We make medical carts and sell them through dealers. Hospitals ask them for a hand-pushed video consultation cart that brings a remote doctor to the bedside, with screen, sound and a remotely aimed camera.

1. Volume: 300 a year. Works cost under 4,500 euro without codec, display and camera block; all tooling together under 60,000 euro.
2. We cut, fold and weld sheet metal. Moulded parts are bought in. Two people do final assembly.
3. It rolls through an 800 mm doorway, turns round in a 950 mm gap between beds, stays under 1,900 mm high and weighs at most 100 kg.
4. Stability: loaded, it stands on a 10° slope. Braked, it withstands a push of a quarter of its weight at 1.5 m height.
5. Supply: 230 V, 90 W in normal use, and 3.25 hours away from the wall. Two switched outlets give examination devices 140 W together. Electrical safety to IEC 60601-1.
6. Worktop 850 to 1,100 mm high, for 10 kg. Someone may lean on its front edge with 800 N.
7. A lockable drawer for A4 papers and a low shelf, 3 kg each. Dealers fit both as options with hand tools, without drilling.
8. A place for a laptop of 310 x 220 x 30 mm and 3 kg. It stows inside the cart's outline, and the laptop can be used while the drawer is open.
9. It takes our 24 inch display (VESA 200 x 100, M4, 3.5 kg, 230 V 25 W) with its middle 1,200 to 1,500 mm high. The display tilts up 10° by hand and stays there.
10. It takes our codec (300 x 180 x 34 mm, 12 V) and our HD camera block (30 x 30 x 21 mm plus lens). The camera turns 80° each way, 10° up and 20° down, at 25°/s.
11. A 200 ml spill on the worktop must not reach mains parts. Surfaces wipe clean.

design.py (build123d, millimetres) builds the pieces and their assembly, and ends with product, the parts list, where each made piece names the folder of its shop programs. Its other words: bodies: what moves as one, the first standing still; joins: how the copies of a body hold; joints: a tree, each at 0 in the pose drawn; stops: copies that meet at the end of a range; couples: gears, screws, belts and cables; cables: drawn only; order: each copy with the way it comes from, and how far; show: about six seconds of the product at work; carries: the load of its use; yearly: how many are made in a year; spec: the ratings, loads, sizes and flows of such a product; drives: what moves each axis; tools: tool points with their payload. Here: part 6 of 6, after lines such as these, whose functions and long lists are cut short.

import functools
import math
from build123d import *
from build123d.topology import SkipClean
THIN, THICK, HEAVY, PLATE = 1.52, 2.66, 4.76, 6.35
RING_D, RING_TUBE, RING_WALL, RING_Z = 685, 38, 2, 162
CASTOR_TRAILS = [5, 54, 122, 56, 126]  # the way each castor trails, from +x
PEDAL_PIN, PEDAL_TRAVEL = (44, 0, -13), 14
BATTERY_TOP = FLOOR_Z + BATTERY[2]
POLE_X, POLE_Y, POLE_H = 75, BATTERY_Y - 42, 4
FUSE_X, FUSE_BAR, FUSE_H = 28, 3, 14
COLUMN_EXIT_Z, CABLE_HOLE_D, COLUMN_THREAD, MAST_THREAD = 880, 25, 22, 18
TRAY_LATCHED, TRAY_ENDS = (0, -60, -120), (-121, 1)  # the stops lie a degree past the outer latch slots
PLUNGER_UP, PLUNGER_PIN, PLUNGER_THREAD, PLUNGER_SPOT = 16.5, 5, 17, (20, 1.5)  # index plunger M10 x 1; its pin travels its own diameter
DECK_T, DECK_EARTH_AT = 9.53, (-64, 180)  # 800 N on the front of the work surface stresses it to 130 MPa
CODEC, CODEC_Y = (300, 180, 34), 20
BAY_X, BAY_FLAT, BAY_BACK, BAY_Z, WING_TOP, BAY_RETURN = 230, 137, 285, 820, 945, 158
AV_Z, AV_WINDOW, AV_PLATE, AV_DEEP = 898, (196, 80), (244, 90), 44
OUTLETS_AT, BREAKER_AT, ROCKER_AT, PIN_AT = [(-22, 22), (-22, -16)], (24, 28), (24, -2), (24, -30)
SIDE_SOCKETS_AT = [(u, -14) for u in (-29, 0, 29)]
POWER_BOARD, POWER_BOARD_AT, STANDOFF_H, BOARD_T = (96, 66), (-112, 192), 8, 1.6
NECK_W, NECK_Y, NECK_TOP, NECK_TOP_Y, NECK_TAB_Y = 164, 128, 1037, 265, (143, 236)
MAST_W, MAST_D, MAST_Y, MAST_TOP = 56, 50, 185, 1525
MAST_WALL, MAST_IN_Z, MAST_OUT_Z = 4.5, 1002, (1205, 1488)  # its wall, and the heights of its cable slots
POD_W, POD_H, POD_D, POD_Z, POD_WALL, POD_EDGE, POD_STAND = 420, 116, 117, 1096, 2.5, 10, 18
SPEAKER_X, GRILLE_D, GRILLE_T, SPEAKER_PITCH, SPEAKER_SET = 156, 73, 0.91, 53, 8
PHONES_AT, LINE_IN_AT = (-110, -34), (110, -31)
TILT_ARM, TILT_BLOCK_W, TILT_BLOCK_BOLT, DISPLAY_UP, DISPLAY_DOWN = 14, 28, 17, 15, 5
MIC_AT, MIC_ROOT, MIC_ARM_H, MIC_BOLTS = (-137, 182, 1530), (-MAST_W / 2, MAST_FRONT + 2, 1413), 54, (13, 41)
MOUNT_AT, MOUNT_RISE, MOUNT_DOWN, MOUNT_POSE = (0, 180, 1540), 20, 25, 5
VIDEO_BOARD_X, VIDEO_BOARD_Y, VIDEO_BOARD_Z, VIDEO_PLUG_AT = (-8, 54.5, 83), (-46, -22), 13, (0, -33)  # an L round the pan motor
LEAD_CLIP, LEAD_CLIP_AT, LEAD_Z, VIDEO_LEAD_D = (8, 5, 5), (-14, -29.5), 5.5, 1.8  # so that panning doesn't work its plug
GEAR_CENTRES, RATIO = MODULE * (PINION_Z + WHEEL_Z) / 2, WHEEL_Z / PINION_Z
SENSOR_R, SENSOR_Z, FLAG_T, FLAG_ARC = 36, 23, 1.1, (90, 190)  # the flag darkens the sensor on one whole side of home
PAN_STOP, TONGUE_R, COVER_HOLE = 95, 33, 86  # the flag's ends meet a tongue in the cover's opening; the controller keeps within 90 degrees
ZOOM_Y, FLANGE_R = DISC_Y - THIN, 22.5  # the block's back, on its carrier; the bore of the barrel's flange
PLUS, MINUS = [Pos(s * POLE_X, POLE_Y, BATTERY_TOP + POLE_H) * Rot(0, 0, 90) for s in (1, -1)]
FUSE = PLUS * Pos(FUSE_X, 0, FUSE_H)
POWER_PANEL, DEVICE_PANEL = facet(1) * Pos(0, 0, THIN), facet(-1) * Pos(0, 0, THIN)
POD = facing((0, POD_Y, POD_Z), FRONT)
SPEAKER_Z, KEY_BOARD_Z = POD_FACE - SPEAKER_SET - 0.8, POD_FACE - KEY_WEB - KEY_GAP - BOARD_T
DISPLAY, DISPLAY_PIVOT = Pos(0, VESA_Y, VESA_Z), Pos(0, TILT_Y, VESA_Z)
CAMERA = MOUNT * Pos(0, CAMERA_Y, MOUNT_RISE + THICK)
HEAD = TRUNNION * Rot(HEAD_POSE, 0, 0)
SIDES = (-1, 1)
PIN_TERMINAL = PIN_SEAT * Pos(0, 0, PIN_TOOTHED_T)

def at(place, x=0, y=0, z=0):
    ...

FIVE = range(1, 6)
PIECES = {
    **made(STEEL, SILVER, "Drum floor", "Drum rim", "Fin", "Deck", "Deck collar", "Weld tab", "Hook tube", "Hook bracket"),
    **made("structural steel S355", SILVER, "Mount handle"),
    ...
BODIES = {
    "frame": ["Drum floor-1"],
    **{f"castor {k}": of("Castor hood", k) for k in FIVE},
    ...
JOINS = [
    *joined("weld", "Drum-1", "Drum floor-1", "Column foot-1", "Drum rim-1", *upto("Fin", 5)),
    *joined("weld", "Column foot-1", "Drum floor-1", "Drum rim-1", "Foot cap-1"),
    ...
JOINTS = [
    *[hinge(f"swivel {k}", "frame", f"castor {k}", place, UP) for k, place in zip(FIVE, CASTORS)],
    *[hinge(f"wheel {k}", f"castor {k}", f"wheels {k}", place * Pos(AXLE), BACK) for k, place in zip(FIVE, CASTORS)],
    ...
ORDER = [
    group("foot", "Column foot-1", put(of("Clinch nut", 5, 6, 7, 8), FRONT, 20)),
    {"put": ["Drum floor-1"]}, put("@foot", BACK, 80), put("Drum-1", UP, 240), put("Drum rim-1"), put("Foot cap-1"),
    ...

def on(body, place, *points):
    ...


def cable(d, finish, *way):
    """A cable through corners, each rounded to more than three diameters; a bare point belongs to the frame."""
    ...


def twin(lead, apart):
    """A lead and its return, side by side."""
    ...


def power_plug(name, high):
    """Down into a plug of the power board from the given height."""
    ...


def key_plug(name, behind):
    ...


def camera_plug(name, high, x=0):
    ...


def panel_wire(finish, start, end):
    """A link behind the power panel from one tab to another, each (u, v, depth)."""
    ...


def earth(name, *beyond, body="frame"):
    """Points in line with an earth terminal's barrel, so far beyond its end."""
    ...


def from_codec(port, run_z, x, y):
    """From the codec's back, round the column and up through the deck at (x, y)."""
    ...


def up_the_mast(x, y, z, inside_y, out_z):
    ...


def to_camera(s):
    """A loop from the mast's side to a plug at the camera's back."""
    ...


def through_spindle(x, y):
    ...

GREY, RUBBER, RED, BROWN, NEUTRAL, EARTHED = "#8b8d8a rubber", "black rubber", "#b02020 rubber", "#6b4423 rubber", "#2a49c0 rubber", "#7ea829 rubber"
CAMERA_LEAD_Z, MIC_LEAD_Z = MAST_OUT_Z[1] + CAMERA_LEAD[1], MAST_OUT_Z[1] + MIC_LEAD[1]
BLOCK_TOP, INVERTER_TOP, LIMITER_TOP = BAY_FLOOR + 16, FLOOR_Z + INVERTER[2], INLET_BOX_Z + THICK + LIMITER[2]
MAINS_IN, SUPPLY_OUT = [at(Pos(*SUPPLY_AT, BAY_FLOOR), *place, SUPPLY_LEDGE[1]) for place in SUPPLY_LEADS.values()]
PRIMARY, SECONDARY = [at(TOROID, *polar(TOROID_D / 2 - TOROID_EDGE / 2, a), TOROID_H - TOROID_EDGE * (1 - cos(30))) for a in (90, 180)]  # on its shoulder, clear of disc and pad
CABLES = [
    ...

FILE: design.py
    cable(3, EARTHED, *earth("to deck", 0, 12), (-50, 227, 860), (-31, 227, 925), (-31, 227, 1004), (DECK_EARTH_AT[0], 208, 1004), *earth("deck", 12, 0)),
    cable(3, EARTHED, *earth("to mast", 0, 13), (-26, 227, 890), (-26, 227, 985), *earth("mast", 16, 0)),
    cable(3, EARTHED, *earth("strap", 0, 19), *earth("display", 50, 0, body="display")),
    cable(6, RUBBER, SECONDARY, (*SECONDARY[:2], 160), (-13, SECONDARY[1], 160)),
    cable(7, RED, at(FUSE, 17, 0, 3.4), (POLE_X, 20, BATTERY_TOP + POLE_H + FUSE_H + 3.4), (30, 20, 190), (-13, 20, 190)),
    cable(7, RUBBER, at(MINUS, 17, 0, 3.4), (-POLE_X, POLE_Y + 28, BATTERY_TOP + POLE_H + 3.4), (-POLE_X, -20, 244), (-POLE_X, 30, 244), (-POLE_X, 30, INVERTER_TOP)),
    cable(6, RUBBER, (-24, 104, 150), (-24, 122, 150), (4, 164, 150), (4, 164, COLUMN_EXIT_Z), (4, 226, COLUMN_EXIT_Z), (80, 226, COLUMN_EXIT_Z), (130, 182, COLUMN_EXIT_Z), (174, 182, COLUMN_EXIT_Z), (174, 182, BLOCK_TOP)),
    *twin(cable(2.5, GREY, (-24, 104, 110), (-24, 118, 110), (15, 160, 110), (15, 160, 800), (-1, 156, 850), (-1, 156, 886), (-1, 216, 886), (-14, 227, 900), (-14, 227, 1018), (-39, 227, 1018), (-39, NECK_Y + 12, 1018)), (2, 2, 2)),
    cable(5, RUBBER, (172, 162, BLOCK_TOP), (172, 162, 870), (*MAINS_IN[:2], 870), MAINS_IN),
    cable(2, BROWN, (182, 188, BLOCK_TOP), (182, 188, 850), *on("frame", POWER_PANEL, (BREAKER_AT[0] + 3, BREAKER_AT[1], -48), (BREAKER_AT[0] + 3, BREAKER_AT[1], -28))),
    panel_wire(BROWN, (BREAKER_AT[0] - 3, BREAKER_AT[1], 28), (ROCKER_AT[0], ROCKER_AT[1] + 5, 18)),
    panel_wire(BROWN, (ROCKER_AT[0], ROCKER_AT[1] - 5, 18), (OUTLETS_AT[1][0] + 8, OUTLETS_AT[1][1], 24)),
    cable(4, RUBBER, (187, 180, BLOCK_TOP), (187, 180, 850), *on("frame", POWER_PANEL, (OUTLETS_AT[1][0] - 6, OUTLETS_AT[1][1], -44), (OUTLETS_AT[1][0] - 6, OUTLETS_AT[1][1], -24))),
    *[panel_wire(finish, (OUTLETS_AT[1][0] + u, OUTLETS_AT[1][1] + 7, 24), (OUTLETS_AT[0][0] + u, OUTLETS_AT[0][1], 24)) for finish, u in ((BROWN, 7), (EARTHED, 0), (NEUTRAL, -7))],
    cable(2, EARTHED, (177, 189, BLOCK_TOP), (177, 189, 848), *on("frame", PIN_TERMINAL, (25, 0, 1.9), (17, 0, 1.9))),
    cable(2, EARTHED, (189, 188, BLOCK_TOP), (189, 188, 846), *earth("power panel", 9, 0)),
    cable(6, RUBBER, (186, 163, BLOCK_TOP), (186, 163, 926), (110, 170, 926), (62, 227, 926), (-6, 227, 926), *up_the_mast(-6, 227, -2, MAST_Y, MAST_OUT_Z[0]), (-70, MAST_Y, MAST_OUT_Z[0]), (-120, 150, 1185), *on("display", DISPLAY, (-120, -17, -175), (-120, -17, -111))),
    cable(4, RED, SUPPLY_OUT, (*SUPPLY_OUT[:2], 868), (66, 218, 868), (-85, 218, 868), *power_plug("supply", 852)),
    cable(3.5, RUBBER, (-110, CODEC_Y + CODEC[1] / 2, 936), (-110, 160, 936), *power_plug("codec", 936)),
    cable(3, GREY, (-70, CODEC_Y + CODEC[1] / 2, 936), *power_plug("control", 936)),
    cable(3, RUBBER, (-80, BAY_BACK - 2 * THIN - AV_DEEP, 900), (-80, 205, 900), *power_plug("switch", 900)),
    cable(3.5, RUBBER, *power_plug("pod", 912)[::-1], (-66, 221, 912), (-20, 221, 912), (-20, 221, 1122), (-44, 221, 1122), *key_plug("power", 60)[1:]),
    cable(6, RUBBER, *from_codec(68, 942, 6, 226), *up_the_mast(6, 226, -2, MAST_Y, MAST_OUT_Z[0]), (56, MAST_Y, MAST_OUT_Z[0]), (75, 150, 1185), *on("display", DISPLAY, (75, -17, -175), (75, -17, -111))),
    cable(5, RUBBER, *from_codec(80, 947, 3, 233), *up_the_mast(3, 233, 6, 177, 1240), (3, MAST_Y, 1300), (3, MAST_Y, CAMERA_LEAD_Z), *to_camera(1)),
    cable(5, RUBBER, *power_plug("camera", 949)[::-1], (-64, 233, 949), (-3, 233, 949), *up_the_mast(-3, 233, 6, 177, 1240), (-3, MAST_Y, 1300), (-3, MAST_Y, CAMERA_LEAD_Z), *to_camera(-1)),
    cable(2.5, RUBBER, *from_codec(-80, 940, 0, 221), *up_the_mast(0, 221, -8, 196, MIC_LEAD_Z), (-14, MAST_Y, MIC_LEAD_Z), (-44, MAST_Y, MIC_LEAD_Z), (-52, 153, MIC_LEAD_Z), (MIC_AT[0], 153, MIC_LEAD_Z), (MIC_AT[0], 153, MIC_AT[2] + 2), (MIC_AT[0], MIC_AT[1] - 18, MIC_AT[2] + 2)),
    cable(4, GREY, *from_codec(96, 934, 20, 221), (20, 221, 1122), (47, 221, 1122), *key_plug("codec", 60)),
    cable(5, RUBBER, (110, CODEC_Y + CODEC[1] / 2, 945), (110, 185, 945), (88, 215, 910), (88, BAY_BACK - 2 * THIN - AV_DEEP, 910)),
    cable(5, GREY, (-100, CODEC_Y + CODEC[1] / 2, 945), (-100, 165, 945), (-92, 205, 925), (-92, BAY_BACK - 2 * THIN - AV_DEEP, 925)),
    *[cable(4, RUBBER, *on("frame", DEVICE_PANEL, (u, v + 12, -18), (u, v + 12, -44)), (x, 200, z), (x, BAY_BACK - 2 * THIN - AV_DEEP, z)) for (u, v), x, z in zip(SIDE_SOCKETS_AT, (-92, -78, -64), (880, 886, 878))],
    *[lead for name, s in (("left", -1), ("right", 1)) for lead in twin(cable(1.6, RED, *key_plug(name, 50)[::-1], *on("frame", POD, (s * SPEAKER_X, 0, KEY_BOARD_Z - 50), (s * SPEAKER_X, 0, SPEAKER_Z - 33))), (2, 0, 0))],
    *[cable(2.5, GREY, *key_plug(name, 22)[::-1], *on("frame", POD, (*jack, KEY_BOARD_Z - 22), (*jack, POD_D - deep))) for name, jack, deep in (("phones", PHONES_AT, 14), ("line", LINE_IN_AT, 12))],
    *twin(cable(1.2, NEUTRAL, *on("camera base", CAMERA, (GEAR_CENTRES + 25, 0, 18), (53, 0, 18), (53, -46, 20), (-50, -46, 20)), *camera_plug("pan motor", 11.4, -3)), (2, 1, 1)),
    cable(1.2, GREY, *on("camera base", CAMERA, (-2.5, SENSOR_R - 2, 23.8), (-20, SENSOR_R - 4, 22), (-23, 0, 20)), *camera_plug("pan sensor", 11.4)),

    *twin(cable(1.2, NEUTRAL, *camera_plug("tilt motor", 13, -3)[::-1], *on("camera base", CAMERA, (-34, 6, 20), (-34, 6, 5.5), (-22, 3, 5.5)), *through_spindle(-1, 3), *on("head", HEAD, (-2, 4, -19), (-2, 47.2, -19), (-2, 47.2, -7.3))), (2, 0, 0)),
    cable(1.2, GREY, *camera_plug("tilt sensor", 9)[::-1], *on("camera base", CAMERA, (-27, 1, 17), (-27, 1, 5.5)), *through_spindle(-3, 0.5), *on("head", HEAD, (-8, 10, -12), (-8, 10, 10), (-8, 0, 18.2), (-15, 0, 18.2))),
    cable(1.6, RUBBER, *camera_plug("zoom", 10)[::-1], *on("camera base", CAMERA, (-42, 7, 18.6), (-42, 4, 5.5), (-24, 0.5, 5.5)), *through_spindle(0, -1), *on("head", HEAD, (-5.5, -11, -16), (-5.5, -11, 0), (-5.5, ZOOM_Y, 0))),
    cable(VIDEO_LEAD_D, RUBBER, *on("camera base", CAMERA, (*VIDEO_PLUG_AT, VIDEO_BOARD_Z + BOARD_T), (*VIDEO_PLUG_AT, 22), (LEAD_CLIP_AT[0], -38, 22), (LEAD_CLIP_AT[0], -38, LEAD_Z), (LEAD_CLIP_AT[0], -21, LEAD_Z), (2, -21, LEAD_Z)), *through_spindle(2, -2), *on("head", HEAD, (-2.5, -11, -16), (-2.5, -11, 0), (-2.5, ZOOM_Y, 0))),
]


product = {
    "name": "Telepresence medical cart",
    "yearly": 300,
    "pieces": PIECES,
    "bodies": BODIES,
    "joins": JOINS,
    "joints": JOINTS,
    "stops": [
        *[{"joint": "tray swing", "at": end, "between": ["Tray stop pin-1", "Tray post-1"]} for end in TRAY_ENDS],
        *[{"joint": "display tilt", "at": end, "between": ["Tilt clevis-1", "Tilt block-1"]} for end in (-DISPLAY_UP, DISPLAY_DOWN)],
        *[{"joint": "mount tilt", "at": end - MOUNT_POSE, "between": ["Camera shelf-1", "Mount block-1"]} for end in (0, MOUNT_DOWN)],
        *[{"joint": "pan", "at": s * PAN_STOP, "between": ["Turret-1", "Camera cover-1"]} for s in SIDES],
    ],
    "couples": [
        {"follows": "pan motor", "drive": "pan", "ratio": -RATIO, "between": ["Pinion-1", "Pan wheel-1"]},
        {"follows": "tilt motor", "drive": "tilt", "ratio": RATIO, "between": ["Pinion-2", "Tilt wheel-1"]},
    ],
    # each motor's shaft gives 0.034 N m when slow and 15 rpm at most, through 17:51
    "drives": [{"joint": joint, "by": [motor, shaft], "rated": 0.09, "peak": 0.1, "speed": 30} for joint, motor, shaft in (("pan", "Pan motor-1", "Motor shaft-1"), ("tilt", "Tilt motor-1", "Motor shaft-2"))],
    "tools": [{"on": "Lens-1", "at": at(HEAD, y=ZOOM_Y - 28), "payload_kg": 0}],
    "carries": [{"on": ["Surface mat-1"], "newtons": 100}, {"on": ["Shelf plate-1"], "newtons": 30}, {"on": ["Tray mat-1"], "newtons": 30}, {"on": ["Drawer box-1"], "newtons": 30}],
    "cables": CABLES,
    "order": ORDER,
    "show": [
        {"move": {"pan": -70, "tilt": -20, "display tilt": -12, "tray latch": PLUNGER_PIN}, "seconds": 1.2},
        {"move": {"pan": 70, "tilt": 12, "mount tilt": 15, "tray swing": TRAY_LATCHED[-1]}, "seconds": 1.6},
        {"move": {"pan": 0, "tilt": 0, "display tilt": 0, "right slide": 120, "left slide": 120, "drawer": 120, **{f"swivel {k}": 90 - trail for k, trail in zip(FIVE, CASTOR_TRAILS)}, **{f"wheel {k}": -120 for k in FIVE}}, "seconds": 1.6},
        {"move": {"mount tilt": 0, "tray swing": 0, "right slide": 0, "left slide": 0, "drawer": 0, **{f"brake {k}": PEDAL_TRAVEL for k in FIVE}}, "seconds": 1.4},
        {"move": {"tray latch": 0}, "seconds": 0.3},
    ],
    "spec": {"size": [RING_D, RING_D, 1700], "grams": 85000, "volts": 230, "watts": 90, "run_hours": 3.25},
}
